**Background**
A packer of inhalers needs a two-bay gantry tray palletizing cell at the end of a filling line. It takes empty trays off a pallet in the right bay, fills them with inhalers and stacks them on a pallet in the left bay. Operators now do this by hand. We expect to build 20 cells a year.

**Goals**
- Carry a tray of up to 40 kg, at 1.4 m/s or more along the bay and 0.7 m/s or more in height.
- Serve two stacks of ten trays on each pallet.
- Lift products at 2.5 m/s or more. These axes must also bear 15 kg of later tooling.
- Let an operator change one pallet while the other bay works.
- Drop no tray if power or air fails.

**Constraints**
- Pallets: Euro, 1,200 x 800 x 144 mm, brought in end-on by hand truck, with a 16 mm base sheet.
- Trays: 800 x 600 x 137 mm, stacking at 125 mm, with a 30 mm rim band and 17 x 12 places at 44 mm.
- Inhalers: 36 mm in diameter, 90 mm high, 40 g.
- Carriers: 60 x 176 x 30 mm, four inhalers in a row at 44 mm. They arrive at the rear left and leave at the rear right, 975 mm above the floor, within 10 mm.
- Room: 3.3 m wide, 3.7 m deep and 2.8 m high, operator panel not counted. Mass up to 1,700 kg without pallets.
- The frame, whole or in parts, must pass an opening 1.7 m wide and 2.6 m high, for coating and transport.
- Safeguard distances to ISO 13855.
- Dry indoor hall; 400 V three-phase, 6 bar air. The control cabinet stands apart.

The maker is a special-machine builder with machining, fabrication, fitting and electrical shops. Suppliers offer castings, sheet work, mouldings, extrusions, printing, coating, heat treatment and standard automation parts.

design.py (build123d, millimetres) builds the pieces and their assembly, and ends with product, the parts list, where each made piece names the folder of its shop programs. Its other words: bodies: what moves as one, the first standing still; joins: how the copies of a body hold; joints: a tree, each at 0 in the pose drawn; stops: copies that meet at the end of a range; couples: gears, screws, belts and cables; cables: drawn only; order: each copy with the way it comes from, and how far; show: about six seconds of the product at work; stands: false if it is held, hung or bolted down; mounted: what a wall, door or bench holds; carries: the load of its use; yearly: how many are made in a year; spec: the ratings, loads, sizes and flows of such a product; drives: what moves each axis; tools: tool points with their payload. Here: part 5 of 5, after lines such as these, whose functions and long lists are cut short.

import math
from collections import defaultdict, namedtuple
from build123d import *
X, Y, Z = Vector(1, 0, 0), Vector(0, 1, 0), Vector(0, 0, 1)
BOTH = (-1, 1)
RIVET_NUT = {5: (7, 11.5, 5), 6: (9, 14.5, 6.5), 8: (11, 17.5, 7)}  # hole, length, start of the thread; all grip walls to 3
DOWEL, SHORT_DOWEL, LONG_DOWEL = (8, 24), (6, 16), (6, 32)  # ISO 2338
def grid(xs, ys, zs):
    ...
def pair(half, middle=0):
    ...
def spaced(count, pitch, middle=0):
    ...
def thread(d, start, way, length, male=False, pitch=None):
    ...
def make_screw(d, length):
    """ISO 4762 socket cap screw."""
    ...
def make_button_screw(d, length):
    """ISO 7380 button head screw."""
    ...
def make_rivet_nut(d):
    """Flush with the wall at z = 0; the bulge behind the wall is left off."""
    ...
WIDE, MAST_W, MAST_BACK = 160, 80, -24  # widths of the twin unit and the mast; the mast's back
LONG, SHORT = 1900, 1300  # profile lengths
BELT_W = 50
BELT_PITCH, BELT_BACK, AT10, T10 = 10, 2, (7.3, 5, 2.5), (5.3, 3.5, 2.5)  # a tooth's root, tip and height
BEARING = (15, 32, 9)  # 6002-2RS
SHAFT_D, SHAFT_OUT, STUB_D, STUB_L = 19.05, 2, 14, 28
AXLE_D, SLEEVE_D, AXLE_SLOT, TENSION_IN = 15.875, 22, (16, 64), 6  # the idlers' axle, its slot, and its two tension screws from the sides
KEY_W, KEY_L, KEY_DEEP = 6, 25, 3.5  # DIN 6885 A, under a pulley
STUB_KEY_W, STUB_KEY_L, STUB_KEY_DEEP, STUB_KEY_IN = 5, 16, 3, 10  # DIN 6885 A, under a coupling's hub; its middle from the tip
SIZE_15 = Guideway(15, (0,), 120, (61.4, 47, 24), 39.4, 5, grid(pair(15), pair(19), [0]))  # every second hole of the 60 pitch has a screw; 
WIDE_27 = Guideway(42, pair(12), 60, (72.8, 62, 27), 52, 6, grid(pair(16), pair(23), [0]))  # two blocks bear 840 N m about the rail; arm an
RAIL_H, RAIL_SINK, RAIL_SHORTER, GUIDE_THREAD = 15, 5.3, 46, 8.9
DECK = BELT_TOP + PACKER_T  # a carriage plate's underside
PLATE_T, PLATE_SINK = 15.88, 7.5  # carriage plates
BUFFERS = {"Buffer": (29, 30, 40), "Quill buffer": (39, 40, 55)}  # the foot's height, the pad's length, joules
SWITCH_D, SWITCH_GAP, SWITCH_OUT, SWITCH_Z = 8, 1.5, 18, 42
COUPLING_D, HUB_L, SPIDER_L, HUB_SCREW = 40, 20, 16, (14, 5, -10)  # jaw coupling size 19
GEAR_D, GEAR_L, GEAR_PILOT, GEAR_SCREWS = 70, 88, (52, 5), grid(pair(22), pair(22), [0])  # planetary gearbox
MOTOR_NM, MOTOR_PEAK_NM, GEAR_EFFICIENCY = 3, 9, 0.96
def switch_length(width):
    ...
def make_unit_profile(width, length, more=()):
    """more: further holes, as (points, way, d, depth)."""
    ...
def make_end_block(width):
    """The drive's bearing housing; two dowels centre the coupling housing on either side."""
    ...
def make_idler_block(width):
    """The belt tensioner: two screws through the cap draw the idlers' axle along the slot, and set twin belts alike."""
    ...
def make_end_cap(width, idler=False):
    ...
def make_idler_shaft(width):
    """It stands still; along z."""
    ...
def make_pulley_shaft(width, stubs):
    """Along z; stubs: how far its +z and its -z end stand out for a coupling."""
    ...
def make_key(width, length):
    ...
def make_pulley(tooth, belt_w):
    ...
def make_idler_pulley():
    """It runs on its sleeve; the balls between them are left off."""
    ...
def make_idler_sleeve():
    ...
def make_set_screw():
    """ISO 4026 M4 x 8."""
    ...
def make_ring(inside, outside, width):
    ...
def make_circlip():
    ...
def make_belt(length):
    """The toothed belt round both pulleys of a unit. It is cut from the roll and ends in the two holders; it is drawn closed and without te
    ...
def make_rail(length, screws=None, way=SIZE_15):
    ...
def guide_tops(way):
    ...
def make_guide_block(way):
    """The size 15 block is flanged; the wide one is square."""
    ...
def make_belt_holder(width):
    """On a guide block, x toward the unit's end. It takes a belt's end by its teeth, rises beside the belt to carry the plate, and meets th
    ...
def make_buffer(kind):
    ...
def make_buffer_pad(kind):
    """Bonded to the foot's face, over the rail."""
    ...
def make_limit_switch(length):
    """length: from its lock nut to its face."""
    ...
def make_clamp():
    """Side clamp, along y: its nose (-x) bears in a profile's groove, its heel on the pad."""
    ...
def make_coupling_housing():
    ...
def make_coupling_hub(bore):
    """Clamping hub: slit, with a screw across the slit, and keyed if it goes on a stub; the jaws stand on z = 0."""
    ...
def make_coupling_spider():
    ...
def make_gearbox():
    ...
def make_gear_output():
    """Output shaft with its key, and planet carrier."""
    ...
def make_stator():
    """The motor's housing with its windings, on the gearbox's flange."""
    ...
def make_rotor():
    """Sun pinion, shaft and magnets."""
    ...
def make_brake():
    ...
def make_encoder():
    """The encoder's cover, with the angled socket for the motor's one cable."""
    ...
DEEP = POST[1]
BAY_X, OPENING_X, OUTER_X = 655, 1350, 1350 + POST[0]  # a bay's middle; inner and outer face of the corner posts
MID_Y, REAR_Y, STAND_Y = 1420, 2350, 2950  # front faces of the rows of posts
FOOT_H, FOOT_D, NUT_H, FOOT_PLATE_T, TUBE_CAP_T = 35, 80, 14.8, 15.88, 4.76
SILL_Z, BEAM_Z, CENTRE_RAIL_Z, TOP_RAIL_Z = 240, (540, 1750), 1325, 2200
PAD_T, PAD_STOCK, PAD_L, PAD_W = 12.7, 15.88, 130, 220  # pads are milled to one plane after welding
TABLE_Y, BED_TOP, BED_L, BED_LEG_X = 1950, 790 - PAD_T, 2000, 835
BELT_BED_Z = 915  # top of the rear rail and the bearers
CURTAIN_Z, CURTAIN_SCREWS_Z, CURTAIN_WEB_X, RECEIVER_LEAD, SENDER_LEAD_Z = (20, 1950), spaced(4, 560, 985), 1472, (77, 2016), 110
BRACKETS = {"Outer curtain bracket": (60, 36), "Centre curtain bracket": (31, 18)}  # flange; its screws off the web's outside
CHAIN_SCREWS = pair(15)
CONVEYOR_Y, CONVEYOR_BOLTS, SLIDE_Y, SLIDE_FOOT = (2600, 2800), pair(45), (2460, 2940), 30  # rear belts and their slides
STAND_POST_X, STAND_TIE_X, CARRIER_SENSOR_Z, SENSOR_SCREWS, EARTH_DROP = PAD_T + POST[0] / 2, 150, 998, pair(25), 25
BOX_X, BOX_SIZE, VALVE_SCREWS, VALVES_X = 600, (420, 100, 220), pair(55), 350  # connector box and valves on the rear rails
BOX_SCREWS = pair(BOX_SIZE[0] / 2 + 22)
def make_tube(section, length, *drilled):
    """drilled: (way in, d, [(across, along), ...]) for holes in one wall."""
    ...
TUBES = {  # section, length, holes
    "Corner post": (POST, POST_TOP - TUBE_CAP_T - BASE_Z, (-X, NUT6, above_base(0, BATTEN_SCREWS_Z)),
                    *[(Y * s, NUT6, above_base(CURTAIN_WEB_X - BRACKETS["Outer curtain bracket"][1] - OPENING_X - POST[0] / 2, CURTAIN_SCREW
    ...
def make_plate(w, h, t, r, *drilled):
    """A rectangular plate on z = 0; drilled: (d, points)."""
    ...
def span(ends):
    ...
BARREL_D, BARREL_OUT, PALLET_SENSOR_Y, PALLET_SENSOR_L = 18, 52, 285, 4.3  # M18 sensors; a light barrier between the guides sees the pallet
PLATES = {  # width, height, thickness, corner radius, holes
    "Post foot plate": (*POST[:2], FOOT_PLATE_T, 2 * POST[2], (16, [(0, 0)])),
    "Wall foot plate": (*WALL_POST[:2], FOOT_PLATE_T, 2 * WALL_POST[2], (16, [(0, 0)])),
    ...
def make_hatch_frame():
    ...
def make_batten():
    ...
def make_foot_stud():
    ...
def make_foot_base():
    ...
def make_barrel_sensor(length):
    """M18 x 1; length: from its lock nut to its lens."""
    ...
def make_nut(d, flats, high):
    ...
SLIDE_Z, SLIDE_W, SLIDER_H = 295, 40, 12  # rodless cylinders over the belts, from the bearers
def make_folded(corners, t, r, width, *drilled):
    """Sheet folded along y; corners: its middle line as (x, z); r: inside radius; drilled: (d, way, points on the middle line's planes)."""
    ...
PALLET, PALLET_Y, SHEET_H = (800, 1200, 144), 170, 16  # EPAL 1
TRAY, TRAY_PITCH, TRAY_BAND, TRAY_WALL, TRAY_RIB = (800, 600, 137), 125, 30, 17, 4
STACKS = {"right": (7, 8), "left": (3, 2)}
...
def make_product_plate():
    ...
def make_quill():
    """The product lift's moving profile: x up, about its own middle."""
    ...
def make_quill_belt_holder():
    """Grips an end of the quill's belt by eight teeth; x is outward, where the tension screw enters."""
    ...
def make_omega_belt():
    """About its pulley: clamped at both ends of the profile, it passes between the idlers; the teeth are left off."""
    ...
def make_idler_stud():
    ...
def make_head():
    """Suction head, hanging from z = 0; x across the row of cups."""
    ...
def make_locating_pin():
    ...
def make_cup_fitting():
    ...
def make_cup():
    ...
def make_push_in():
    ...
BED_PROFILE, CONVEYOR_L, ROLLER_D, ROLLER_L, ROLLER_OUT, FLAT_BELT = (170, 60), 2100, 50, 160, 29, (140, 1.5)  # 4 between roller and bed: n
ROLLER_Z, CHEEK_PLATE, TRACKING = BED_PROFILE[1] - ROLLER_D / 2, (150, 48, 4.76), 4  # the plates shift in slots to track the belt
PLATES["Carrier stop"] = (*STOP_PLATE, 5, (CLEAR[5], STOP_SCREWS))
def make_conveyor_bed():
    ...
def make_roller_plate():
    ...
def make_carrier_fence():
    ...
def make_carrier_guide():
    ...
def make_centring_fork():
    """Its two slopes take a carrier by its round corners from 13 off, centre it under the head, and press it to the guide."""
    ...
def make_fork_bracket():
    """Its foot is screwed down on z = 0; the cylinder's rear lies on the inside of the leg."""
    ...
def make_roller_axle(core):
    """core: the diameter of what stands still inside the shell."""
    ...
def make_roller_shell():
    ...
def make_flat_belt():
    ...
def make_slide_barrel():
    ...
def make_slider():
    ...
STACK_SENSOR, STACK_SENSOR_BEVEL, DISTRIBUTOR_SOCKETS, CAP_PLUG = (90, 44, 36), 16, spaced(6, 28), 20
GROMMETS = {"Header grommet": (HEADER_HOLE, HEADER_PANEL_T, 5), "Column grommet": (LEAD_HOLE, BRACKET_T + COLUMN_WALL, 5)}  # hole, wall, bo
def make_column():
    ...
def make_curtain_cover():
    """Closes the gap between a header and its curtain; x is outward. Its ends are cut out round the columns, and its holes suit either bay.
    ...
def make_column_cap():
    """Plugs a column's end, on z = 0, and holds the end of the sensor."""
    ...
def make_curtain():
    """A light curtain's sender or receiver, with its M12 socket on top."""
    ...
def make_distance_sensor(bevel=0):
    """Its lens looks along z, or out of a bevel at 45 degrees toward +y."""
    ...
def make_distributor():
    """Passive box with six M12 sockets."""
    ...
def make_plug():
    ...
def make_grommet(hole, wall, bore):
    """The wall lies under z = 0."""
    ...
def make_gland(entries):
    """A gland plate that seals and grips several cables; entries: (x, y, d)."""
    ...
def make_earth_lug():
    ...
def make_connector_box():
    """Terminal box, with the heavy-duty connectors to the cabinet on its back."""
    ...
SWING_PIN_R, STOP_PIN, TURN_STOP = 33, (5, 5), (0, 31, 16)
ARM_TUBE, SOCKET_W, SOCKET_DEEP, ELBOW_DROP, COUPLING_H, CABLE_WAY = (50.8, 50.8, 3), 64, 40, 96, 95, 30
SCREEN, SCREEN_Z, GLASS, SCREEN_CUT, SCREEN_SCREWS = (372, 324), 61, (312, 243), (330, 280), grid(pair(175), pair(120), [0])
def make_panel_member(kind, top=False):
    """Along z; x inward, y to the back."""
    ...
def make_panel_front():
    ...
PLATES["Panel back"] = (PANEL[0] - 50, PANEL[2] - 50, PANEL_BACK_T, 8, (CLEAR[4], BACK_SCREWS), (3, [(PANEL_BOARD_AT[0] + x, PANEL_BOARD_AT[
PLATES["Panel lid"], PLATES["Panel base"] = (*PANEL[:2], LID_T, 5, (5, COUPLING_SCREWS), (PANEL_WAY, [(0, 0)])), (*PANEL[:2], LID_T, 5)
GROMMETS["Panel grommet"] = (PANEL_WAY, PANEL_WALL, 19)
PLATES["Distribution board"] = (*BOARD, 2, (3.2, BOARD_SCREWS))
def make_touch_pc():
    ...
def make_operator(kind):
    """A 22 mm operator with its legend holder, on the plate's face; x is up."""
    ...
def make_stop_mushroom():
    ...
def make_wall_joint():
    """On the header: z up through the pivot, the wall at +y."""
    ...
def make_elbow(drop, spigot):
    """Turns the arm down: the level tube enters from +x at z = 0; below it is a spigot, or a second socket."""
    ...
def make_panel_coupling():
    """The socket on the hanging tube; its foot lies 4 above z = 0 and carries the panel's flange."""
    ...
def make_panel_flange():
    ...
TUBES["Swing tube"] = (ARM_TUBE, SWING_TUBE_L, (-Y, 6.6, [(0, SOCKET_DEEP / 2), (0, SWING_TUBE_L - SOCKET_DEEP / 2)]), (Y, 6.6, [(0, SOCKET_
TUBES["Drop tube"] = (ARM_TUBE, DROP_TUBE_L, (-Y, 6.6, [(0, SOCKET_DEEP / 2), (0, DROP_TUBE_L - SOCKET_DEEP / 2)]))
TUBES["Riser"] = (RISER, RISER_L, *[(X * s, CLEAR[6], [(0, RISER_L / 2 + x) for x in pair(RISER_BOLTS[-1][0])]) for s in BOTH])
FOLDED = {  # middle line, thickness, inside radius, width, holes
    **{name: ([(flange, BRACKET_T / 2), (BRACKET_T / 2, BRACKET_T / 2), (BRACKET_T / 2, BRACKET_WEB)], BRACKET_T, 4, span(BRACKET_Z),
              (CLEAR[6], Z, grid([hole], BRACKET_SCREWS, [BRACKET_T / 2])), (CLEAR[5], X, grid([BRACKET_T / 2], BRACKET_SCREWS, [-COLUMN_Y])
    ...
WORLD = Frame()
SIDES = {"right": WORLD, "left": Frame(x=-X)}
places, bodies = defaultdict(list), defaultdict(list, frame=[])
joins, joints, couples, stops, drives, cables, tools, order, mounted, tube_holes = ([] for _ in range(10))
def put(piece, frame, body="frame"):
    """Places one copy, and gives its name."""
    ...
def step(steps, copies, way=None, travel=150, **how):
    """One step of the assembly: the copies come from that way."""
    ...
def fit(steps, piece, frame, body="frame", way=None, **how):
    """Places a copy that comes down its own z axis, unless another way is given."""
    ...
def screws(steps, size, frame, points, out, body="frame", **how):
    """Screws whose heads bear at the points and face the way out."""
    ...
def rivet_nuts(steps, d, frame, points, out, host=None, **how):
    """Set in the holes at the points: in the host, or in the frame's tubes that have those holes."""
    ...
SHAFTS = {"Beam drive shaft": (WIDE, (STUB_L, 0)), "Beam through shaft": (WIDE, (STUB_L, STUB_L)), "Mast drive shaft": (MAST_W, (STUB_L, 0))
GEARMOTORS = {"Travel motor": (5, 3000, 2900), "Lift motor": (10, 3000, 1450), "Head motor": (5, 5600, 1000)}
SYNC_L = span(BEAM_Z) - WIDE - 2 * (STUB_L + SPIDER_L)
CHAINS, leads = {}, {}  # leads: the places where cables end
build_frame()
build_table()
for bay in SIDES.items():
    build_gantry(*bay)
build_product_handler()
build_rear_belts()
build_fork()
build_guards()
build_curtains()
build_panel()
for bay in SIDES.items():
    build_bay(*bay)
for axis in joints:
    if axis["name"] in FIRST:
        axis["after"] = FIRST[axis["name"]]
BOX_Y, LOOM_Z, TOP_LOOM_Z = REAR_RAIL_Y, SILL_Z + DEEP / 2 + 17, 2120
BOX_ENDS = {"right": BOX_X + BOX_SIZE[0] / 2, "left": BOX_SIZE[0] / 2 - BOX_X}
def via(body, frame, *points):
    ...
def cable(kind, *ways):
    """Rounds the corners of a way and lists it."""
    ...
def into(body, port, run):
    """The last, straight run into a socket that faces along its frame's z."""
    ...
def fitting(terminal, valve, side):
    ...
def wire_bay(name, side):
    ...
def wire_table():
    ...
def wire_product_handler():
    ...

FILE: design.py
def wire_rear():
    box, terminal, top = WORLD.at((BOX_X, BOX_Y, SILL_Z + DEEP / 2)), leads["rear valves"], BOX_SIZE[2]
    high = BELT_BED_Z - SILL_Z - DEEP / 2
    cable("air", via("frame", box, (-140, -41, top), (-140, -41, high + 110)), into("frame", fitting(terminal, 3, -1), 38))
    cable("lead", via("frame", box, (-160, -41, top), (-160, -41, high + 20), (-160, 0, high + 20)), via("frame", terminal, (VALVES[0] / 2, 0, 20)))
    for k, y in enumerate(CONVEYOR_Y):
        x, z, side_y, axle_x = BED_LEG_X + 45 + 6 * k, BELT_BED_Z - 35, y - (BED_PROFILE[0] + ROLLER_L) / 4, CONVEYOR_L / 2 + ROLLER_OUT
        cable("lead", via("frame", WORLD, (BOX_ENDS["right"], BOX_Y + 30, 440 + 10 * k), (x, BOX_Y + 30, 440 + 10 * k), (x, BOX_Y + 60, 490), (x, BOX_Y + 60, z), (x, side_y, z), (axle_x, side_y, z), (axle_x, side_y, BELT_BED_Z + ROLLER_Z - 6)))
        for j, s in enumerate(BOTH):
            start, lane_y, x = fitting(terminal, k, s), SLIDE_Y[0] + 6 + 10 * j + 5 * k, BOTH[k] * (BED_LEG_X - 55)
            cable("hose", into("frame", start, 24 - 5 * s)[::-1], via("frame", WORLD, (start.origin.X, lane_y, start.origin.Z + 24 - 5 * s), (start.origin.X, lane_y, z), (x, lane_y, z), (x, lane_y, BELT_BED_Z + SLIDE_Z),
                                                                    (BOTH[k] * (BED_LEG_X - SLIDE_W / 2 - 6), lane_y, BELT_BED_Z + SLIDE_Z)))
    fork, low = leads["centring fork"], -CYLINDER_W / 2 - 8
    for s, port in zip(BOTH, (6, CYLINDER_L - 6)):
        cable("hose", into("frame", fitting(terminal, 2, s), 45)[::-1], via("frame", terminal, (-110, 14 * s, VALVES[2] + 55)), via("frame", fork, (low - 60, 0, port), (low, 0, port)))
    cable("wire", via("frame", terminal, (-VALVES[0] / 2, 0, 20), (-100, 0, 20)), via("frame", fork, (-70, CYLINDER_W / 2 + 20, 22), (0, CYLINDER_W / 2 + 20, 22), (0, CYLINDER_W / 2 - 3, 22)))


def build_connector_box():
    """The box, with a gland plate on each face that cables leave by, and the frame's earth."""
    box, (length, depth, high) = WORLD.at((BOX_X, BOX_Y, SILL_Z + DEEP / 2)), BOX_SIZE
    faces = {"Right cable gland": box.at((length / 2, 0, high / 2), X), "Left cable gland": box.at((-length / 2, 0, high / 2), -X),
             "Front cable gland": box.at((0, -depth / 2, high / 2), -Y), "Top cable gland": box.at((0, 0, high))}
    for name, face in faces.items():
        starts = [(Vector(c["through"][0][1]) - face.origin, c["d"]) for c in cables]
        GLANDS[name] = [(p.dot(face.x), p.dot(face.y), d) for p, d in starts if abs(p.dot(face.z)) < 0.01 and p.length < length]
    rivet_nuts(order, 6, box, grid(BOX_SCREWS, [0], [0]), Z, path=[list(Z * 40), list(X * -100), list(Y * 700)])
    step(order, [put("Connector box", box), *[put(*gland) for gland in faces.items()]], path=[list(Z * 40), list(X * -100)])
    step(order, [put("Screw M6x20", box.at((x, 0, 3))) for x in BOX_SCREWS], path=[list(Z * 260), list(X * -100)])
    lug = WORLD.at((BOX_X, REAR_Y + DEEP, SILL_Z - EARTH_DROP), Y, Z)
    rivet_nuts(order, 6, lug, [(0, 0, 0)], Z)
    fit(order, "Earth lug", lug, travel=30)
    screws(order, "Screw M6x16", lug, [(0, 0, 1)], Z)
    cable("earth", via("frame", lug, (EARTH_DROP + DEEP / 2, 0, 3), (22, 0, 3)))


GLANDS = {}
for bay in SIDES.items():
    wire_bay(*bay)
wire_table()
wire_product_handler()
wire_rear()
build_connector_box()


# ---------------------------------------------------------------- materials, finishes and bought parts
STEEL, ALUMINIUM, EXTRUDED, STAINLESS = "mild steel S235", "aluminium 6061-T6", "aluminium 6063-T6", "stainless steel 304"
GREY, PANEL_GREY, DARK, WHITE = "#d0cfc8 paint", "#e6e5e1 paint", "#17292f paint", "#f4f3f1 paint"
pieces = {}


def made(material, finish, *names, **more):
    for name in names:
        pieces[name] = {"folder": name.lower().replace(" ", "_"), "material": material, "finish": finish, **more}


def bought(name, sold_as, material, finish, grams=None, **more):
    pieces[name] = {"bought": sold_as, "material": material, "finish": finish, **({"grams": grams} if grams else {}), **more}


def tapped(d, points, way, depth):
    return [thread(d, p, way, depth) for p in points]


def stud(d, length, way=-Z, start=(0, 0, 0), pitch=None):
    return [thread(d, start, way, length, True, pitch)]


WELDMENT = [name for name in TUBES if name not in ("Swing tube", "Drop tube", "Riser")] + [name for name in PLATES if name.endswith(("foot plate", " cap")) and name != "Quill cap"]
WELDMENT += ["Pad", "Joint pad", "Joint flange", "Pivot backing", "Pivot rear plate", "Pivot front plate", "Chain shelf"]
made(STEEL, GREY, *WELDMENT, "Swing tube", "Drop tube")
made("steel DC01", "#cfcbc9 paint", "Right header panel", "Left header panel", "Curtain cover")
made("PC", "#5a5350 clear", "Front guard", "Rear guard", "Lower partition", "Upper partition")
made("PC", "clear", "Hood")
made(STAINLESS, "stainless steel", *BRACKETS, "Trough", "Floor guide", "Floor plate", "Slide upright", "Paddle")
made(EXTRUDED, "aluminium", "Beam profile", "Short beam profile", "Mast profile", "Quill", "Gripper channel", "Jaw", "Conveyor bed", "Carrier fence", "Carrier guide", "Fork bracket", "Batten", "Riser", *ANGLES)
made(EXTRUDED, DARK, "Clamp")
made(EXTRUDED, "#e8373a paint", "Curtain column")
made(EXTRUDED, PANEL_GREY, "Panel top", "Panel side", "Panel bottom")
made(ALUMINIUM, WHITE, "Panel front", "Beam end cap", "Mast end cap", "Beam idler cap", "Mast idler cap")
made(ALUMINIUM, PANEL_GREY, "Panel back", "Panel lid", "Panel base")
made(ALUMINIUM, DARK, "Beam end block", "Mast end block", "Beam idler block", "Mast idler block")
made(ALUMINIUM, "aluminium", "Belt holder", "Belt cover", "Coupling housing", "Carriage plate", "Right lift plate", "Left lift plate", "Table carriage plate", "Product carriage plate",
     "Arm cheek", "Arm floor", "Scanner bar", "Arm spacer", "Cylinder lug", "Jaw carrier", "Table plate", "Suction head", "Roller plate", "Hatch frame",
     "Mast belt holder", "Belt packer", "Quill belt holder", "Quill cap", "Carrier stop", "Centring fork")
made("steel C45", "blackened steel", *SHAFTS, "Beam idler shaft", "Mast idler shaft", "Synchronizing shaft")
made("steel C45", "nickel", "Locating pin")
for name in [name for name in PLATES if name.endswith("foot plate")]:
    pieces[name]["threads"] = tapped(16, [(x, y, 0) for x, y in PLATES[name][4][1]], Z, FOOT_PLATE_T)
made("acetal (POM)", "white plastic", "Locator", "Carrier")
made("PA12", "black plastic", "Column cap")
made("FR4", "green", "Distribution board")

for name in places:  # screws on carriages, arms and drives are set with medium threadlocker
    if name.startswith(("Screw", "Button screw")):
        pieces[name] = {"bought": ("ISO4762 " if name[0] == "S" else "ISO7380 ") + name.split()[-1], "finish": "zinc steel"}
pieces.update({"Set screw": {"bought": "ISO4026 M4x8"}, "Nut M5": {"bought": "ISO4032 M5", "finish": "zinc steel"}, "Foot nut": {"bought": "ISO4032 M16", "finish": "zinc steel"},
               **{name: {"bought": f"ISO2338 {d}x{length}"} for name, (d, length) in (("Dowel", DOWEL), ("Short dowel", SHORT_DOWEL), ("Long dowel", LONG_DOWEL))},
               "Bearing inner ring": {"bought": "BEARING 6002"}, "Bearing outer ring": {"bought": "BEARING 6002"}})
GUIDE, MAST_GUIDE = "profile rail and flanged carriage 15, 11.4 kN", "wide profile rail and carriage 27, 12.4 kN, 420 N m about the rail"
for name, length in (("Long rail", LONG - RAIL_SHORTER), ("Short rail", SHORT - RAIL_SHORTER), ("Quill rail", QUILL_RAIL_L), ("Gripper rail", GRIP_RAIL_L)):
    bought(name, GUIDE, "bearing steel", "blackened steel", round(1.45 * length))
bought("Mast rail", MAST_GUIDE, "bearing steel", "blackened steel", round(4.7 * (LONG - RAIL_SHORTER)))
for name, sold, way, grams in (("Guide block", GUIDE, SIZE_15, 170), ("Mast guide block", MAST_GUIDE, WIDE_27, 350)):
    bought(name, sold, "bearing steel", "ground steel", grams, threads=tapped(way.screw, guide_tops(way), -Z, GUIDE_THREAD))
for d, (_, length, plain) in RIVET_NUT.items():
    bought(f"Rivet nut M{d}", f"blind rivet nut M{d}, steel, knurled, small head, grip 0.5 to 3", "steel", "zinc steel", threads=[thread(d, (0, 0, -plain), -Z, length - plain)])
for name, (_, length, joules) in BUFFERS.items():
    sold = f"end buffer, cellular polyurethane {length} long on a steel foot, {0.7 * length:.0f} stroke, {joules} J"
    bought(name, sold, "steel", "blackened steel")
    bought(name + " pad", sold, "foam", "#c9b27a rubber")
for name, tooth, width in (("Pulley", "AT10", BELT_W), ("Head pulley", "T10", OMEGA_W)):
    bought(name, f"timing pulley {tooth} x {width}, 16 teeth, flanged, bore 19.05, keyway", "aluminium 6061", "aluminium", threads=[thread(4, (12.3, 0, 0), X, 9.3)])
IDLER = f"timing belt idler AT10 x {BELT_W}, 16 teeth, flanged, on two sealed ball bearings, bore {AXLE_D}"
bought("Idler pulley", IDLER, "aluminium 6061", "aluminium")
bought("Idler sleeve", IDLER, "bearing steel", "ground steel")
bought("Key", "parallel key DIN6885 A 6 x 6 x 25, steel C45", "steel C45", "steel")
bought("Stub key", "parallel key DIN6885 A 5 x 5 x 16, steel C45", "steel C45", "steel")
bought("Circlip", "shaft circlip DIN 471 15 x 1, groove 14.3 x 1.1", "spring steel", "blackened spring steel", flexible=True)
for name, tooth, width, length in (("Long belt", "AT10", BELT_W, 4130), ("Short belt", "AT10", BELT_W, 2930), ("Omega belt", "T10", OMEGA_W, 1185)):
    bought(name, f"timing belt {tooth}, {width} wide, open, polyurethane with flexible steel cords, {length} long", "rubber", "#15282e rubber", round(0.0056 * width * length), flexible=True)
COUPLING = "jaw coupling size 19 with clamping hubs and a 72 Shore D spider, 34 N m, 68 at peak"
for name in ("Coupling hub", "Wide coupling hub"):
    bought(name, COUPLING, "aluminium", "aluminium", threads=[thread(6, (HUB_SCREW[0], -0.6, HUB_SCREW[2]), -Y, 12)])
bought("Coupling spider", COUPLING, "TPU", "#8d9296 plastic")
for kind, (ratio, _, _) in GEARMOTORS.items():
    sold = f"servo motor 400 V {MOTOR_NM} N m, absolute encoder, 24 V brake 5 N m, with planetary gearbox {ratio}:1"
    bought(kind + " gearbox", sold, "steel", "steel", 1300, threads=tapped(5, GEAR_SCREWS, Z, 12))
    bought(kind + " gear output", sold, "steel", "steel", 450)
    bought(kind + " stator", sold, "steel", "black paint", 2200)
    bought(kind + " rotor", sold, "steel", "steel", 700)
    bought(kind + " encoder", sold, "aluminium", "black paint", 300)
    bought(kind + " brake", sold, "steel", "dark grey paint", 550)
for name, length in (("Beam limit switch", switch_length(WIDE)), ("Mast limit switch", switch_length(MAST_W)), ("Quill limit switch", PLATE_T)):
    bought(name, "inductive proximity switch M8, 24 V, 3 mm range, with lock nut", "brass", "nickel", threads=stud(SWITCH_D, length, pitch=1))
bought("Height sensor", "laser distance sensor M18, 24 V, 0.03 to 2 m, with lock nut", "brass", "nickel", 60, threads=stud(BARREL_D, ARM_FLOOR_T, pitch=1))
bought("Pallet sensor", "sender or receiver of a light barrier M18, 24 V, with lock nut", "brass", "nickel", 50, threads=stud(BARREL_D, PALLET_SENSOR_L, pitch=1))
bought("Sensor distributor", "passive sensor distribution box, six M12 sockets, 24 V", "PA6", "#14232a plastic", 180)
bought("Tray sensor", "diffuse photoelectric switch M8, 24 V, 50 mm range, with lock nut", "brass", "nickel", threads=stud(SWITCH_D, TRAY_SENSOR_L, pitch=1))
for name in CHAINS:
    sold = "energy chain {} x {}, R{}, with dividers and end brackets, for the ".format(*CHAINS[name][0]) + name.lower().removesuffix(" chain")
    bought(name, sold, "PA6", "#14232a plastic")
    bought(name + " shoe", sold, "steel", "blackened steel", threads=tapped(5, grid(CHAIN_SCREWS, [0], [0]), Z, SHOE_T))
FOOT = "machine foot, M16 spindle 80 long, swivel base 80 with two fixing holes"
bought("Foot stud", FOOT, "zinc steel", "zinc steel", threads=stud(16, 80, Z, (0, 0, FOOT_H)))
bought("Foot base", FOOT, "pa6", "#1d2b2e plastic")
CYLINDER = "compact air cylinder 20 x 25, 6 bar, with check valves and two switches"
bought("Gripper cylinder", CYLINDER, "aluminium", "aluminium", 150, threads=tapped(5, grid(pair(CYLINDER_TG / 2), pair(CYLINDER_TG / 2), [0]), Z, 12))
bought("Gripper cylinder rod", CYLINDER, "stainless steel", "stainless steel", threads=stud(8, 14, Z, (0, 0, CYLINDER_L + ROD_OUT)))
bought("Valve terminal", "valve terminal 24 V, four solenoid valves, vacuum ejector", "aluminium", "#2a3438 plastic", 600)
bought("Standoff", "hexagon standoff M3 x 8, male and female", "brass", "nickel", threads=stud(3, 4.5) + [thread(3, (0, 0, STANDOFF_H), -Z, 6)])
bought("Barcode scanner", "barcode scanner 24 V 4 W", "aluminium", "#1779b5 paint", 250, threads=tapped(5, grid(pair(20), [0], [0]), -Z, 13))
for name in ("Stack sensor", "Carrier sensor"):
    bought(name, "laser distance sensor 24 V", "ABS", "#3d6f86 plastic", 120)
bought("Idler stud", f"belt idler roller {IDLER_D} x {IDLER_W} on an M8 stud", "steel", "steel", threads=stud(8, 12))
bought("Idler roller", f"belt idler roller {IDLER_D} x {IDLER_W} on an M8 stud", "aluminium", "aluminium")
CUP = "bellows suction cup 20 mm, 1.5 folds, silicone, M5 male, 11 N"
bought("Cup fitting", CUP, "brass", "nickel", threads=stud(5, 4.5, Z))
bought("Suction cup", CUP, "silicone rubber", "translucent white", flexible=True)
bought("Push-in fitting", "push-in fitting M5 for 4 mm hose", "brass", "nickel", threads=stud(5, 4))
for kind, sold, grams in (("Drum motor", "crowned drum motor 50 mm, 24 V 40 W, with gearbox and encoder", 900), ("Return roller", "crowned conveyor roller 50 mm with ball bearings", 180)):
    bought(kind + " axle", sold, "steel", "steel", grams, threads=[thread(5, (0, 0, s * BED_PROFILE[0] / 2), -Z * s, 12) for s in BOTH])
    bought(kind + " shell", sold, "aluminium", "steel")
bought("Flat belt", f"conveyor belt {FLAT_BELT[0]:.0f} wide, elastic polyurethane", "rubber", "#3f5f5c rubber", flexible=True)  # threaded through the bed, then spliced 2% short
SLIDE = "rodless air cylinder 25 x 200, 6 bar, with slide"
bought("Slide barrel", SLIDE, "aluminium", "aluminium", 1400, threads=[t for s in BOTH for t in tapped(5, grid([s * span(SLIDE_Y) / 2], pair(14), [0]), -X * s, 12)])
bought("Slider", SLIDE, "aluminium", "aluminium", threads=tapped(5, grid(pair(20), [0], [-SLIDE_W / 2 - SLIDER_H]), Z, 10))
BOX = "terminal box with cable glands and heavy-duty connectors, 400 V 16 A and 24 V"
bought("Connector box", BOX, "steel", GREY, 5000)
for name in GLANDS:
    bought(name, BOX, "PA6", "black plastic")
bought("Earth lug", "earth ring terminal M6 for 6 mm2", "copper", "nickel")
bought("Curtain sender", "safety light curtain sender 24 V, 1800 high, resolution 14, 15 ms", "aluminium", "#101416 plastic", 2400)
bought("Curtain receiver", "safety light curtain receiver 24 V, 1800 high, resolution 14, 15 ms", "aluminium", "#101416 plastic", 2400, threads=stud(12, 8, Z, (0, 0, span(CURTAIN_Z) + 20), 1))
bought("Curtain plug", "circular plug M12", "PA6", "#b9d9bb plastic", threads=[thread(12, (0, 0, 0), Z, 9, pitch=1)])
for name, (hole, wall, bore) in GROMMETS.items():
    bought(name, f"rubber grommet for a {hole} hole in a {wall:.0f} wall, bore {bore}", "rubber", "black rubber")
LOCK_X = (SOCKET_W + SOCKET_DEEP) / 2
lock_thread = lambda x, z: thread(6, (x, SOCKET_W / 2, z), -Y, 6.4)
bought("Wall joint", "support arm wall joint with friction brake", "aluminium", GREY)
bought("Wall joint head", "support arm wall joint with friction brake", "aluminium", GREY, threads=[lock_thread(LOCK_X, 0)])
bought("Elbow", "support arm elbow 90 degrees", "aluminium", PANEL_GREY, threads=[lock_thread(LOCK_X, 0), lock_thread(0, SOCKET_DEEP / 2 - ELBOW_DROP)])
bought("Panel coupling", "support arm swivel coupling with friction brake", "aluminium", PANEL_GREY, threads=[lock_thread(0, COUPLING_H - SOCKET_DEEP / 2)])
bought("Panel flange", "support arm swivel coupling with friction brake", "aluminium", PANEL_GREY, threads=[thread(5, TURN_STOP, -Y, 9.9)])
bought("Touch PC", "touch panel PC 15 inch, 24 V 30 W", "aluminium", "#6b8082 paint", 4500, threads=tapped(4, SCREEN_SCREWS, Z, 6))
bought("Touch screen", "touch panel PC 15 inch, 24 V 30 W", "glass", "#d5e6f2 plastic")
OPERATORS = {"Selector switch": "selector", "Key switch": "key", "Blanking plug": "plug", "Green button": "button", "White button": "button", "Black button": "button", "Stop button": "stop"}
for name, kind in OPERATORS.items():
    sold = "emergency stop button 22 mm, 2 NC" if kind == "stop" else f"industrial {name.lower()} 22 mm"
    bought(name, sold, "PA6", {"stop": "#e5c860 plastic", "plug": "black plastic", "selector": "#4a4a48 plastic"}.get(kind, "#b8b8b4 plastic"), threads=stud(22, 22, pitch=1))
    if name.endswith("button"):
        bought(name + " cap", sold, "PC", {"Green": "#0c9a58", "White": "#f5f5f2", "Black": "#1c1c1c", "Stop": "#f03a1c"}[name.split()[0]] + " plastic")
bought("Operator nut", "ring nut M22 x 1", "PA6", "black plastic", threads=[thread(22, (0, 0, 0), Z, 6, pitch=1)])
bought("Pallet", "Euro pallet EPAL 1", "pine", "pine", 24000, prop=True)
bought("Base sheet", "pallet base tray 1200 x 800", "PP", "#14232a plastic", prop=True)
bought("Tray", "stacking tray 800 x 600", "PP", "#a4a9a7 plastic", prop=True)
bought("Tray load", "204 inhalers on their locating sheet", "PP", "#55b878 plastic", 8500, prop=True)
bought("Inhaler", "inhaler", "PP", "#55b878 plastic", 40, prop=True)


def copies(name, piece):
    return [place * piece for place in places[name]]


if __name__ == "__main__":
    assembly = Compound(children=[
        *copies("Centre foot plate", make_plate(*PLATES["Centre foot plate"])),  # Centre foot plate
        *copies("Centre post", make_tube(*TUBES["Centre post"])),  # Centre post
        *copies("Centre post cap", make_plate(*PLATES["Centre post cap"])),  # Centre post cap
        *copies("Centre rail", make_tube(*TUBES["Centre rail"])),  # Centre rail
        *copies("Right centre rail", make_tube(*TUBES["Right centre rail"])),  # Right centre rail
        *copies("Post foot plate", make_plate(*PLATES["Post foot plate"])),  # Post foot plate
        *copies("Corner post", make_tube(*TUBES["Corner post"])),  # Corner post
        *copies("Post cap", make_plate(*PLATES["Post cap"])),  # Post cap
        *copies("Wall foot plate", make_plate(*PLATES["Wall foot plate"])),  # Wall foot plate
        *copies("Wall post", make_tube(*TUBES["Wall post"])),  # Wall post
        *copies("Wall post cap", make_plate(*PLATES["Wall post cap"])),  # Wall post cap
        *copies("Wall rail", make_tube(*TUBES["Wall rail"])),  # Wall rail
        *copies("Pad", make_plate(*PLATES["Pad"])),  # Pad
        *copies("Front trough stub", make_tube(*TUBES["Front trough stub"])),  # Front trough stub
        *copies("Rear trough stub", make_tube(*TUBES["Rear trough stub"])),  # Rear trough stub
        *copies("Header rail", make_tube(*TUBES["Header rail"])),  # Header rail
        *copies("Leg foot plate", make_plate(*PLATES["Leg foot plate"])),  # Leg foot plate
        *copies("Crossbeam leg", make_tube(*TUBES["Crossbeam leg"])),  # Crossbeam leg
        *copies("Crossbeam", make_tube(*TUBES["Crossbeam"])),  # Crossbeam
        *copies("Crossbeam cap", make_plate(*PLATES["Crossbeam cap"])),  # Crossbeam cap
        *copies("Pallet stop", make_tube(*TUBES["Pallet stop"])),  # Pallet stop
        *copies("Bed leg", make_tube(*TUBES["Bed leg"])),  # Bed leg
        *copies("Stand leg", make_tube(*TUBES["Stand leg"])),  # Stand leg
        *copies("Pivot backing", make_plate(*PLATES["Pivot backing"])),  # Pivot backing
        *copies("Rear rail", make_tube(*TUBES["Rear rail"])),  # Rear rail
        *copies("Belt rail", make_tube(*TUBES["Belt rail"])),  # Belt rail
        *copies("Joint pad", make_plate(*PLATES["Joint pad"])),  # Joint pad
        *copies("Joint flange", make_plate(*PLATES["Joint flange"])),  # Joint flange
        *copies("Rivet nut M8", make_rivet_nut(8)),  # Rivet nut M8
        *copies("Screw M8x20", make_screw(8, 20)),  # Screw M8x20
        *copies("Table bed", make_tube(*TUBES["Table bed"])),  # Table bed
        *copies("Chain shelf", make_plate(*PLATES["Chain shelf"])),  # Chain shelf
        *copies("Stand post", make_tube(*TUBES["Stand post"])),  # Stand post
        *copies("Stand rail", make_tube(*TUBES["Stand rail"])),  # Stand rail
        *copies("Stand tie", make_tube(*TUBES["Stand tie"])),  # Stand tie
        *copies("Bed tie", make_tube(*TUBES["Bed tie"])),  # Bed tie
        *copies("Bearer", make_tube(*TUBES["Bearer"])),  # Bearer
        *copies("Bridge", make_tube(*TUBES["Bridge"])),  # Bridge
        *copies("Foot stud", make_foot_stud()),  # Foot stud
        *copies("Foot base", make_foot_base()),  # Foot base
        *copies("Foot nut", make_nut(16, 24, NUT_H)),  # Foot nut
        *copies("Beam profile", make_unit_profile(WIDE, LONG)),  # Beam profile
        *copies("Long rail", make_rail(LONG - RAIL_SHORTER)),  # Long rail
        *copies("Screw M4x16", make_screw(4, 16)),  # Screw M4x16
        *copies("Guide block", make_guide_block(SIZE_15)),  # Guide block
        *copies("Buffer", make_buffer("Buffer")),  # Buffer
        *copies("Buffer pad", make_buffer_pad("Buffer")),  # Buffer pad
        *copies("Screw M5x25", make_screw(5, 25)),  # Screw M5x25
        *copies("Belt holder", make_belt_holder(WIDE)),  # Belt holder
        *copies("Belt packer", make_plate(*PLATES["Belt packer"])),  # Belt packer
        *copies("Short dowel", make_pin(*SHORT_DOWEL)),  # Short dowel
        *copies("Beam idler block", make_idler_block(WIDE)),  # Beam idler block
        *copies("Idler sleeve", make_idler_sleeve()),  # Idler sleeve
        *copies("Idler pulley", make_idler_pulley()),  # Idler pulley
        *copies("Beam end block", make_end_block(WIDE)),  # Beam end block
        *copies("Pulley", make_pulley(AT10, BELT_W)),  # Pulley
        *copies("Beam idler shaft", make_idler_shaft(WIDE)),  # Beam idler shaft
        *copies("Key", make_key(KEY_W, KEY_L)),  # Key
        *copies("Set screw", make_set_screw()),  # Set screw
        *copies("Bearing inner ring", make_ring(BEARING[0], 20.4, BEARING[2])),  # Bearing inner ring
        *copies("Bearing outer ring", make_ring(20.6, *BEARING[1:])),  # Bearing outer ring
        *copies("Circlip", make_circlip()),  # Circlip
        *copies("Beam drive shaft", make_pulley_shaft(*SHAFTS["Beam drive shaft"])),  # Beam drive shaft
        *copies("Long belt", make_belt(LONG)),  # Long belt
        *copies("Beam end cap", make_end_cap(WIDE)),  # Beam end cap
        *copies("Beam idler cap", make_end_cap(WIDE, idler=True)),  # Beam idler cap
        *copies("Screw M6x60", make_screw(6, 60)),  # Screw M6x60
        *copies("Screw M6x120", make_screw(6, 120)),  # Screw M6x120
        *copies("Table carriage plate", make_table_carriage()),  # Table carriage plate
        *copies("Beam limit switch", make_limit_switch(switch_length(WIDE))),  # Beam limit switch
        *copies("Stub key", make_key(STUB_KEY_W, STUB_KEY_L)),  # Stub key
        *copies("Coupling hub", make_coupling_hub(STUB_D)),  # Coupling hub
        *copies("Screw M6x16", make_screw(6, 16)),  # Screw M6x16
        *copies("Coupling spider", make_coupling_spider()),  # Coupling spider
        *copies("Travel motor stator", make_stator()),  # Travel motor stator
        *copies("Travel motor rotor", make_rotor()),  # Travel motor rotor
        *copies("Travel motor gear output", make_gear_output()),  # Travel motor gear output
        *copies("Travel motor gearbox", make_gearbox()),  # Travel motor gearbox
        *copies("Travel motor encoder", make_encoder()),  # Travel motor encoder
        *copies("Travel motor brake", make_brake()),  # Travel motor brake
        *copies("Coupling housing", make_coupling_housing()),  # Coupling housing
        *copies("Screw M5x70", make_screw(5, 70)),  # Screw M5x70
        *copies("Screw M5x80", make_screw(5, 80)),  # Screw M5x80
        *copies("Table chain driver", make_angle(*ANGLES["Table chain driver"])),  # Table chain driver
        *copies("Screw M5x16", make_screw(5, 16)),  # Screw M5x16
        *copies("Clamp", make_clamp()),  # Clamp
        *copies("Screw M6x20", make_screw(6, 20)),  # Screw M6x20
        *copies("Chain anchor", make_angle(*ANGLES["Chain anchor"])),  # Chain anchor
        *copies("Screw M5x10", make_screw(5, 10)),  # Screw M5x10
        *copies("Rivet nut M5", make_rivet_nut(5)),  # Rivet nut M5
        *copies("Table chain", make_chain(*CHAINS["Table chain"])),  # Table chain
        *copies("Table chain shoe", make_shoe(CHAINS["Table chain"][0])),  # Table chain shoe
        *copies("Button screw M5x16", make_button_screw(5, 16)),  # Button screw M5x16
        *copies("Screw M5x12", make_screw(5, 12)),  # Screw M5x12
        *copies("Riser", make_tube(*TUBES["Riser"])),  # Riser
        *copies("Table plate", make_table_plate()),  # Table plate
        *copies("Screw M6x110", make_screw(6, 110)),  # Screw M6x110
        *copies("Locator", make_locator()),  # Locator
        *copies("Screw M5x20", make_screw(5, 20)),  # Screw M5x20
        *copies("Tray sensor", make_limit_switch(TRAY_SENSOR_L)),  # Tray sensor
        *copies("Carriage plate", make_carriage_plate()),  # Carriage plate
        *copies("Beam through shaft", make_pulley_shaft(*SHAFTS["Beam through shaft"])),  # Beam through shaft
        *copies("Synchronizing shaft", make_bar(SHAFT_D, SYNC_L)),  # Synchronizing shaft
        *copies("Wide coupling hub", make_coupling_hub(SHAFT_D)),  # Wide coupling hub
        *copies("Mast profile", make_unit_profile(MAST_W, LONG, MAST_HOLES)),  # Mast profile
        *copies("Mast rail", make_rail(LONG - RAIL_SHORTER, way=WIDE_27)),  # Mast rail
        *copies("Mast guide block", make_guide_block(WIDE_27)),  # Mast guide block
        *copies("Mast belt holder", make_belt_holder(MAST_W)),  # Mast belt holder
        *copies("Mast idler block", make_idler_block(MAST_W)),  # Mast idler block
        *copies("Mast end block", make_end_block(MAST_W)),  # Mast end block
        *copies("Mast idler shaft", make_idler_shaft(MAST_W)),  # Mast idler shaft
        *copies("Mast drive shaft", make_pulley_shaft(*SHAFTS["Mast drive shaft"])),  # Mast drive shaft
        *copies("Mast end cap", make_end_cap(MAST_W)),  # Mast end cap
        *copies("Mast idler cap", make_end_cap(MAST_W, idler=True)),  # Mast idler cap
        *copies("Right lift plate", make_lift_plate(1)),  # Right lift plate
        *copies("Mast limit switch", make_limit_switch(switch_length(MAST_W))),  # Mast limit switch
        *copies("Lift motor stator", make_stator()),  # Lift motor stator
        *copies("Lift motor rotor", make_rotor()),  # Lift motor rotor
        *copies("Lift motor gear output", make_gear_output()),  # Lift motor gear output
        *copies("Lift motor gearbox", make_gearbox()),  # Lift motor gearbox
        *copies("Lift motor encoder", make_encoder()),  # Lift motor encoder
        *copies("Lift motor brake", make_brake()),  # Lift motor brake
        *copies("Chain driver", make_angle(*ANGLES["Chain driver"])),  # Chain driver
        *copies("Arm floor", make_arm_floor()),  # Arm floor
        *copies("Valve terminal", make_valves()),  # Valve terminal
        *copies("Standoff", make_standoff()),  # Standoff
        *copies("Distribution board", make_plate(*PLATES["Distribution board"])),  # Distribution board
        *copies("Screw M3x6", make_screw(3, 6)),  # Screw M3x6
        *copies("Arm cheek", make_cheek()),  # Arm cheek
        *copies("Dowel", make_pin(*DOWEL)),  # Dowel
        *copies("Arm spacer", make_spacer()),  # Arm spacer
        *copies("Scanner bar", make_scanner_bar()),  # Scanner bar
        *copies("Barcode scanner", make_scanner()),  # Barcode scanner
        *copies("Screw M5x50", make_screw(5, 50)),  # Screw M5x50
        *copies("Gripper channel", make_gripper_channel()),  # Gripper channel

        *copies("Gripper rail", make_rail(GRIP_RAIL_L, GRIP_RAIL_SCREWS)),  # Gripper rail
        *copies("Screw M4x14", make_screw(4, 14)),  # Screw M4x14
        *copies("Gripper cylinder", make_cylinder()),  # Gripper cylinder
        *copies("Gripper cylinder rod", make_cylinder_rod()),  # Gripper cylinder rod
        *copies("Cylinder lug", make_cylinder_lug()),  # Cylinder lug
        *copies("Jaw carrier", make_jaw_carrier()),  # Jaw carrier
        *copies("Jaw", make_jaw()),  # Jaw
        *copies("Screw M5x40", make_screw(5, 40)),  # Screw M5x40
        *copies("Height sensor", make_barrel_sensor(ARM_FLOOR_T)),  # Height sensor
        *copies("Screw M6x70", make_screw(6, 70)),  # Screw M6x70
        *copies("Screw M6x35", make_screw(6, 35)),  # Screw M6x35
        *copies("Trough", make_folded(*FOLDED["Trough"])),  # Trough
        *copies("Right wall chain", make_chain(*CHAINS["Right wall chain"])),  # Right wall chain
        *copies("Right wall chain shoe", make_shoe(CHAINS["Right wall chain"][0])),  # Right wall chain shoe
        *copies("Right mast chain", make_chain(*CHAINS["Right mast chain"])),  # Right mast chain
        *copies("Right mast chain shoe", make_shoe(CHAINS["Right mast chain"][0])),  # Right mast chain shoe
        *copies("Button screw M5x12", make_button_screw(5, 12)),  # Button screw M5x12
        *copies("Left lift plate", make_lift_plate(-1)),  # Left lift plate
        *copies("Left wall chain", make_chain(*CHAINS["Left wall chain"])),  # Left wall chain
        *copies("Left wall chain shoe", make_shoe(CHAINS["Left wall chain"][0])),  # Left wall chain shoe
        *copies("Left mast chain", make_chain(*CHAINS["Left mast chain"])),  # Left mast chain
        *copies("Left mast chain shoe", make_shoe(CHAINS["Left mast chain"][0])),  # Left mast chain shoe
        *copies("Short beam profile", make_unit_profile(WIDE, SHORT, SHORT_HOLES)),  # Short beam profile
        *copies("Short rail", make_rail(SHORT - RAIL_SHORTER)),  # Short rail
        *copies("Short belt", make_belt(SHORT)),  # Short belt
        *copies("Product carriage plate", make_product_plate()),  # Product carriage plate
        *copies("Small chain driver", make_angle(*ANGLES["Small chain driver"])),  # Small chain driver
        *copies("Quill", make_quill()),  # Quill
        *copies("Quill rail", make_rail(QUILL_RAIL_L)),  # Quill rail
        *copies("Quill buffer", make_buffer("Quill buffer")),  # Quill buffer
        *copies("Quill buffer pad", make_buffer_pad("Quill buffer")),  # Quill buffer pad
        *copies("Quill limit switch", make_limit_switch(PLATE_T)),  # Quill limit switch
        *copies("Quill belt holder", make_quill_belt_holder()),  # Quill belt holder
        *copies("Quill cap", make_plate(*PLATES["Quill cap"])),  # Quill cap
        *copies("Screw M5x30", make_screw(5, 30)),  # Screw M5x30
        *copies("Long dowel", make_pin(*LONG_DOWEL)),  # Long dowel
        *copies("Suction head", make_head()),  # Suction head
        *copies("Push-in fitting", make_push_in()),  # Push-in fitting
        *copies("Cup fitting", make_cup_fitting()),  # Cup fitting
        *copies("Suction cup", make_cup()),  # Suction cup
        *copies("Locating pin", make_locating_pin()),  # Locating pin
        *copies("Head pulley", make_pulley(T10, OMEGA_W)),  # Head pulley
        *copies("Head drive shaft", make_pulley_shaft(*SHAFTS["Head drive shaft"])),  # Head drive shaft
        *copies("Head motor stator", make_stator()),  # Head motor stator
        *copies("Head motor rotor", make_rotor()),  # Head motor rotor
        *copies("Head motor gear output", make_gear_output()),  # Head motor gear output
        *copies("Head motor gearbox", make_gearbox()),  # Head motor gearbox
        *copies("Head motor encoder", make_encoder()),  # Head motor encoder
        *copies("Head motor brake", make_brake()),  # Head motor brake
        *copies("Screw M5x100", make_screw(5, 100)),  # Screw M5x100
        *copies("Idler stud", make_idler_stud()),  # Idler stud
        *copies("Idler roller", make_ring(12.1, IDLER_D, IDLER_W)),  # Idler roller
        *copies("Omega belt", make_omega_belt()),  # Omega belt
        *copies("Belt cover", make_plate(*PLATES["Belt cover"])),  # Belt cover
        *copies("Screw M5x35", make_screw(5, 35)),  # Screw M5x35
        *copies("Product travel chain", make_chain(*CHAINS["Product travel chain"])),  # Product travel chain
        *copies("Product travel chain shoe", make_shoe(CHAINS["Product travel chain"][0])),  # Product travel chain shoe
        *copies("Product lift chain", make_chain(*CHAINS["Product lift chain"])),  # Product lift chain
        *copies("Product lift chain shoe", make_shoe(CHAINS["Product lift chain"][0])),  # Product lift chain shoe
        *copies("Carrier sensor", make_distance_sensor()),  # Carrier sensor
        *copies("Sensor distributor", make_distributor()),  # Sensor distributor
        *copies("Conveyor bed", make_conveyor_bed()),  # Conveyor bed
        *copies("Drum motor axle", make_roller_axle(42)),  # Drum motor axle
        *copies("Drum motor shell", make_roller_shell()),  # Drum motor shell
        *copies("Return roller axle", make_roller_axle(16)),  # Return roller axle
        *copies("Return roller shell", make_roller_shell()),  # Return roller shell
        *copies("Flat belt", make_flat_belt()),  # Flat belt
        *copies("Roller plate", make_roller_plate()),  # Roller plate
        *copies("Carrier fence", make_carrier_fence()),  # Carrier fence
        *copies("Carrier guide", make_carrier_guide()),  # Carrier guide
        *copies("Carrier stop", make_plate(*PLATES["Carrier stop"])),  # Carrier stop
        *copies("Screw M6x10", make_screw(6, 10)),  # Screw M6x10
        *copies("Carrier", make_carrier()),  # Carrier
        *copies("Inhaler", make_inhaler()),  # Inhaler
        *copies("Slide upright", make_folded(*FOLDED["Slide upright"])),  # Slide upright
        *copies("Slide barrel", make_slide_barrel()),  # Slide barrel
        *copies("Slider", make_slider()),  # Slider
        *copies("Paddle", make_folded(*FOLDED["Paddle"])),  # Paddle
        *copies("Fork bracket", make_fork_bracket()),  # Fork bracket
        *copies("Centring fork", make_centring_fork()),  # Centring fork
        *copies("Hood", make_folded(*FOLDED["Hood"])),  # Hood
        *copies("Rivet nut M6", make_rivet_nut(6)),  # Rivet nut M6
        *copies("Front guard", make_plate(*PLATES["Front guard"])),  # Front guard
        *copies("Rear guard", make_plate(*PLATES["Rear guard"])),  # Rear guard
        *copies("Batten", make_batten()),  # Batten
        *copies("Button screw M6x35", make_button_screw(6, 35)),  # Button screw M6x35
        *copies("Right header panel", make_plate(*PLATES["Right header panel"])),  # Right header panel
        *copies("Left header panel", make_plate(*PLATES["Left header panel"])),  # Left header panel
        *copies("Lower partition", make_plate(*PLATES["Lower partition"])),  # Lower partition
        *copies("Upper partition", make_plate(*PLATES["Upper partition"])),  # Upper partition
        *copies("Hatch frame", make_hatch_frame()),  # Hatch frame
        *copies("Button screw M5x10", make_button_screw(5, 10)),  # Button screw M5x10
        *copies("Stack sensor", make_distance_sensor(STACK_SENSOR_BEVEL)),  # Stack sensor
        *copies("Outer curtain bracket", make_folded(*FOLDED["Outer curtain bracket"])),  # Outer curtain bracket
        *copies("Button screw M6x20", make_button_screw(6, 20)),  # Button screw M6x20
        *copies("Curtain column", make_column()),  # Curtain column
        *copies("Column cap", make_column_cap()),  # Column cap
        *copies("Screw M3x8", make_screw(3, 8)),  # Screw M3x8
        *copies("Centre curtain bracket", make_folded(*FOLDED["Centre curtain bracket"])),  # Centre curtain bracket
        *copies("Header grommet", make_grommet(*GROMMETS["Header grommet"])),  # Header grommet
        *copies("Column grommet", make_grommet(*GROMMETS["Column grommet"])),  # Column grommet
        *copies("Nut M5", make_nut(5, 8, 4.7)),  # Nut M5
        *copies("Button screw M5x20", make_button_screw(5, 20)),  # Button screw M5x20
        *copies("Curtain sender", make_curtain()),  # Curtain sender
        *copies("Curtain receiver", make_curtain()),  # Curtain receiver
        *copies("Curtain plug", make_plug()),  # Curtain plug
        *copies("Curtain cover", make_curtain_cover()),  # Curtain cover
        *copies("Pivot rear plate", make_plate(*PLATES["Pivot rear plate"])),  # Pivot rear plate
        *copies("Pivot tube", make_tube(*TUBES["Pivot tube"])),  # Pivot tube
        *copies("Pivot front plate", make_plate(*PLATES["Pivot front plate"])),  # Pivot front plate
        *copies("Wall joint", make_wall_joint()),  # Wall joint
        *copies("Wall joint head", make_elbow(40, True)),  # Wall joint head
        *copies("Swing tube", make_tube(*TUBES["Swing tube"])),  # Swing tube
        *copies("Button screw M6x10", make_button_screw(6, 10)),  # Button screw M6x10
        *copies("Elbow", make_elbow(ELBOW_DROP, False)),  # Elbow
        *copies("Drop tube", make_tube(*TUBES["Drop tube"])),  # Drop tube
        *copies("Panel top", make_panel_member("cross", True)),  # Panel top
        *copies("Panel side", make_panel_member("side")),  # Panel side
        *copies("Panel bottom", make_panel_member("cross")),  # Panel bottom
        *copies("Panel lid", make_plate(*PLATES["Panel lid"])),  # Panel lid
        *copies("Panel base", make_plate(*PLATES["Panel base"])),  # Panel base
        *copies("Panel grommet", make_grommet(*GROMMETS["Panel grommet"])),  # Panel grommet
        *copies("Panel front", make_panel_front()),  # Panel front
        *copies("Screw M4x8", make_screw(4, 8)),  # Screw M4x8
        *copies("Touch PC", make_touch_pc()),  # Touch PC
        *copies("Touch screen", make_box((*GLASS, 1.5), 1)),  # Touch screen
        *copies("Screw M4x12", make_screw(4, 12)),  # Screw M4x12
        *copies("Selector switch", make_operator("selector")),  # Selector switch
        *copies("Operator nut", make_ring(22, 28, 6)),  # Operator nut
        *copies("Green button cap", make_bar(24, 3)),  # Green button cap
        *copies("Green button", make_operator("button")),  # Green button
        *copies("White button cap", make_bar(24, 3)),  # White button cap
        *copies("White button", make_operator("button")),  # White button
        *copies("Key switch", make_operator("key")),  # Key switch
        *copies("Blanking plug", make_operator("plug")),  # Blanking plug
        *copies("Black button cap", make_bar(24, 3)),  # Black button cap
        *copies("Black button", make_operator("button")),  # Black button
        *copies("Stop button cap", make_stop_mushroom()),  # Stop button cap
        *copies("Stop button", make_operator("stop")),  # Stop button
        *copies("Panel back", make_plate(*PLATES["Panel back"])),  # Panel back
        *copies("Button screw M4x12", make_button_screw(4, 12)),  # Button screw M4x12
        *copies("Panel flange", make_panel_flange()),  # Panel flange
        *copies("Panel coupling", make_panel_coupling()),  # Panel coupling
        *copies("Floor guide", make_folded(*FOLDED["Floor guide"])),  # Floor guide
        *copies("Floor plate", make_plate(*PLATES["Floor plate"])),  # Floor plate
        *copies("Pallet sensor", make_barrel_sensor(PALLET_SENSOR_L)),  # Pallet sensor
        *copies("Pallet", make_pallet()),  # Pallet
        *copies("Base sheet", make_base_sheet()),  # Base sheet
        *copies("Tray", make_tray()),  # Tray
        *copies("Tray load", make_inhalers(*PLACES, TRAY_FLOOR - 3)),  # Tray load
        *copies("Connector box", make_connector_box()),  # Connector box
        *copies("Right cable gland", make_gland(GLANDS["Right cable gland"])),  # Right cable gland
        *copies("Left cable gland", make_gland(GLANDS["Left cable gland"])),  # Left cable gland
        *copies("Front cable gland", make_gland(GLANDS["Front cable gland"])),  # Front cable gland
        *copies("Top cable gland", make_gland(GLANDS["Top cable gland"])),  # Top cable gland
        *copies("Earth lug", make_earth_lug()),  # Earth lug
    ])

SET_DOWN = BED_TOP + PAD_T + DECK + PLATE_T + RISER[0] + TABLE_T + LOCATOR_SEAT - PALLET[2] - SHEET_H - (STACKS["right"][1] - 1) * TRAY_PITCH
TO_LEFT_STACK = (STACK_Y[0] - POSE["left"][0], POSE["right"][1] - POSE["left"][1] + (STACKS["left"][0] - STACKS["right"][1]) * TRAY_PITCH)
product = {
    "name": "Two-bay gantry tray palletizing cell",
    "yearly": 20,
    "pieces": pieces,
    "bodies": dict(bodies),
    "joins": joins,
    "joints": joints,
    "stops": stops,
    "couples": couples,
    "drives": drives,
    "tools": tools,
    # The cabinet stands apart; its cables end at the terminal box. From there:
    # 400 V, through a main switch, a 16 A breaker and seven servo drivers of 9 A peak with safe stop 1, safe torque off and a braking resistor on their common link:
    #   one orange cable (4 x 1.5 mm2, with brake and encoder pairs) to each motor. Each driver's 24 V, 1 A safe brake output releases its motor's spring brake.
    # 24 V, 10 A, for control, split by electronic breakers of 2 A, so that no 0.25 mm2 core is behind more: one for each arm, the panel, the curtains, the valves, and each loom of sensors.
    #   A 14-core cable goes to each arm's board (valves, cylinder switches, height sensor, scanner) and to the panel's (the touch PC's supply, ten contacts, two lamps); a board passes 12 signals.
    #   A lead goes to each limit switch, the tray, stack and pallet sensors and the carrier sensor's box (PLC inputs), the curtains, and the rear and vacuum valves (0.5 A outputs).
    #   The rear valves' lead carries the fork's switches too, and the vacuum valves' the quill's limit switch.
    # The touch PC has a green Ethernet cable of its own, and the stop button a yellow one (4 x 0.34 mm2) from its two contacts to the safety controller.
    # 24 V, fused 5 A, through two safety contactors: a lead (0.75 mm2) from each belt's driver to its drum motor.
    # Earth: a core in each motor's cable, and a 6 mm2 lead from the box to a screw of its own on the rear sill; the paint is masked there and on the frame's joints.
    # Each board's LED is for the fitter, and is seen with the cover off.
    # Air, 6 bar, through a dump valve for each arm and one for the rear: a blue hose to each valve terminal, and black ones on to cylinders, slides and cups.
    # A safety stop: the drivers brake at full torque, then take it away and close the brakes; check valves keep the jaws shut, and the cups keep their vacuum.
    #   The stop button and the filling line's guard switch stop all zones and the belts. A key on the panel resets each bay.
    "cables": cables,
    "order": order,
    # The open rear docks to the guards of the filling line
    "stands": False,
    "mounted": mounted,
    "show": [
        {"move": {"right lift": 520, "table": 550, "product travel": CONVEYOR_Y[0] - TABLE_Y, "left travel": TO_LEFT_STACK[0], "pick belt": -720, "feed belt": 720}, "seconds": 1.4},
        {"move": {"right travel": TABLE_Y - STACK_Y[1], "left lift": TO_LEFT_STACK[1], "centring fork": JAW_OPEN, "product lift": QUILL_DOWN}, "seconds": 1.4},
        {"move": {"left outer jaw": -JAW_OPEN, "left inner jaw": -JAW_OPEN, "product lift": 0}, "seconds": 0.4},
        {"move": {"product travel": 0, "centring fork": 0, "carrier slide": span(CONVEYOR_Y), "return slide": span(CONVEYOR_Y)}, "seconds": 0.7},
        {"move": {"product lift": QUILL_DOWN}, "seconds": 0.3},
        {"move": {"left outer jaw": 0, "left inner jaw": 0, "product lift": 0}, "seconds": 0.4},
        {"move": {"table": BAY_X - TABLE_AT, "left lift": 0, "carrier slide": 0, "return slide": 0}, "seconds": 1.3},
        {"move": {"right lift": round(SET_DOWN + 0.5), "left travel": -600}, "seconds": 1},
    ],
    "carries": [{"on": leads["right jaws"], "newtons": 400}, {"on": leads["left jaws"], "newtons": 400}, {"on": ["Table plate-1"], "newtons": 400}, {"on": ["Suction head-1"], "newtons": 150}],
    # The flows are the cups' vacuum, 0.7 bar below the room's pressure
    "spec": {"grams": 1465000, "volts": 400,
             "flows": [{"of": "air", "bar": 0.7, "in": list(leads["head"].point(0, y, 2 - HEAD[2] - CUP_H)), "out": list(leads["head"].point(0, y, 12)), "bore": 2} for y in spaced(4, PLACE_PITCH)]},
}
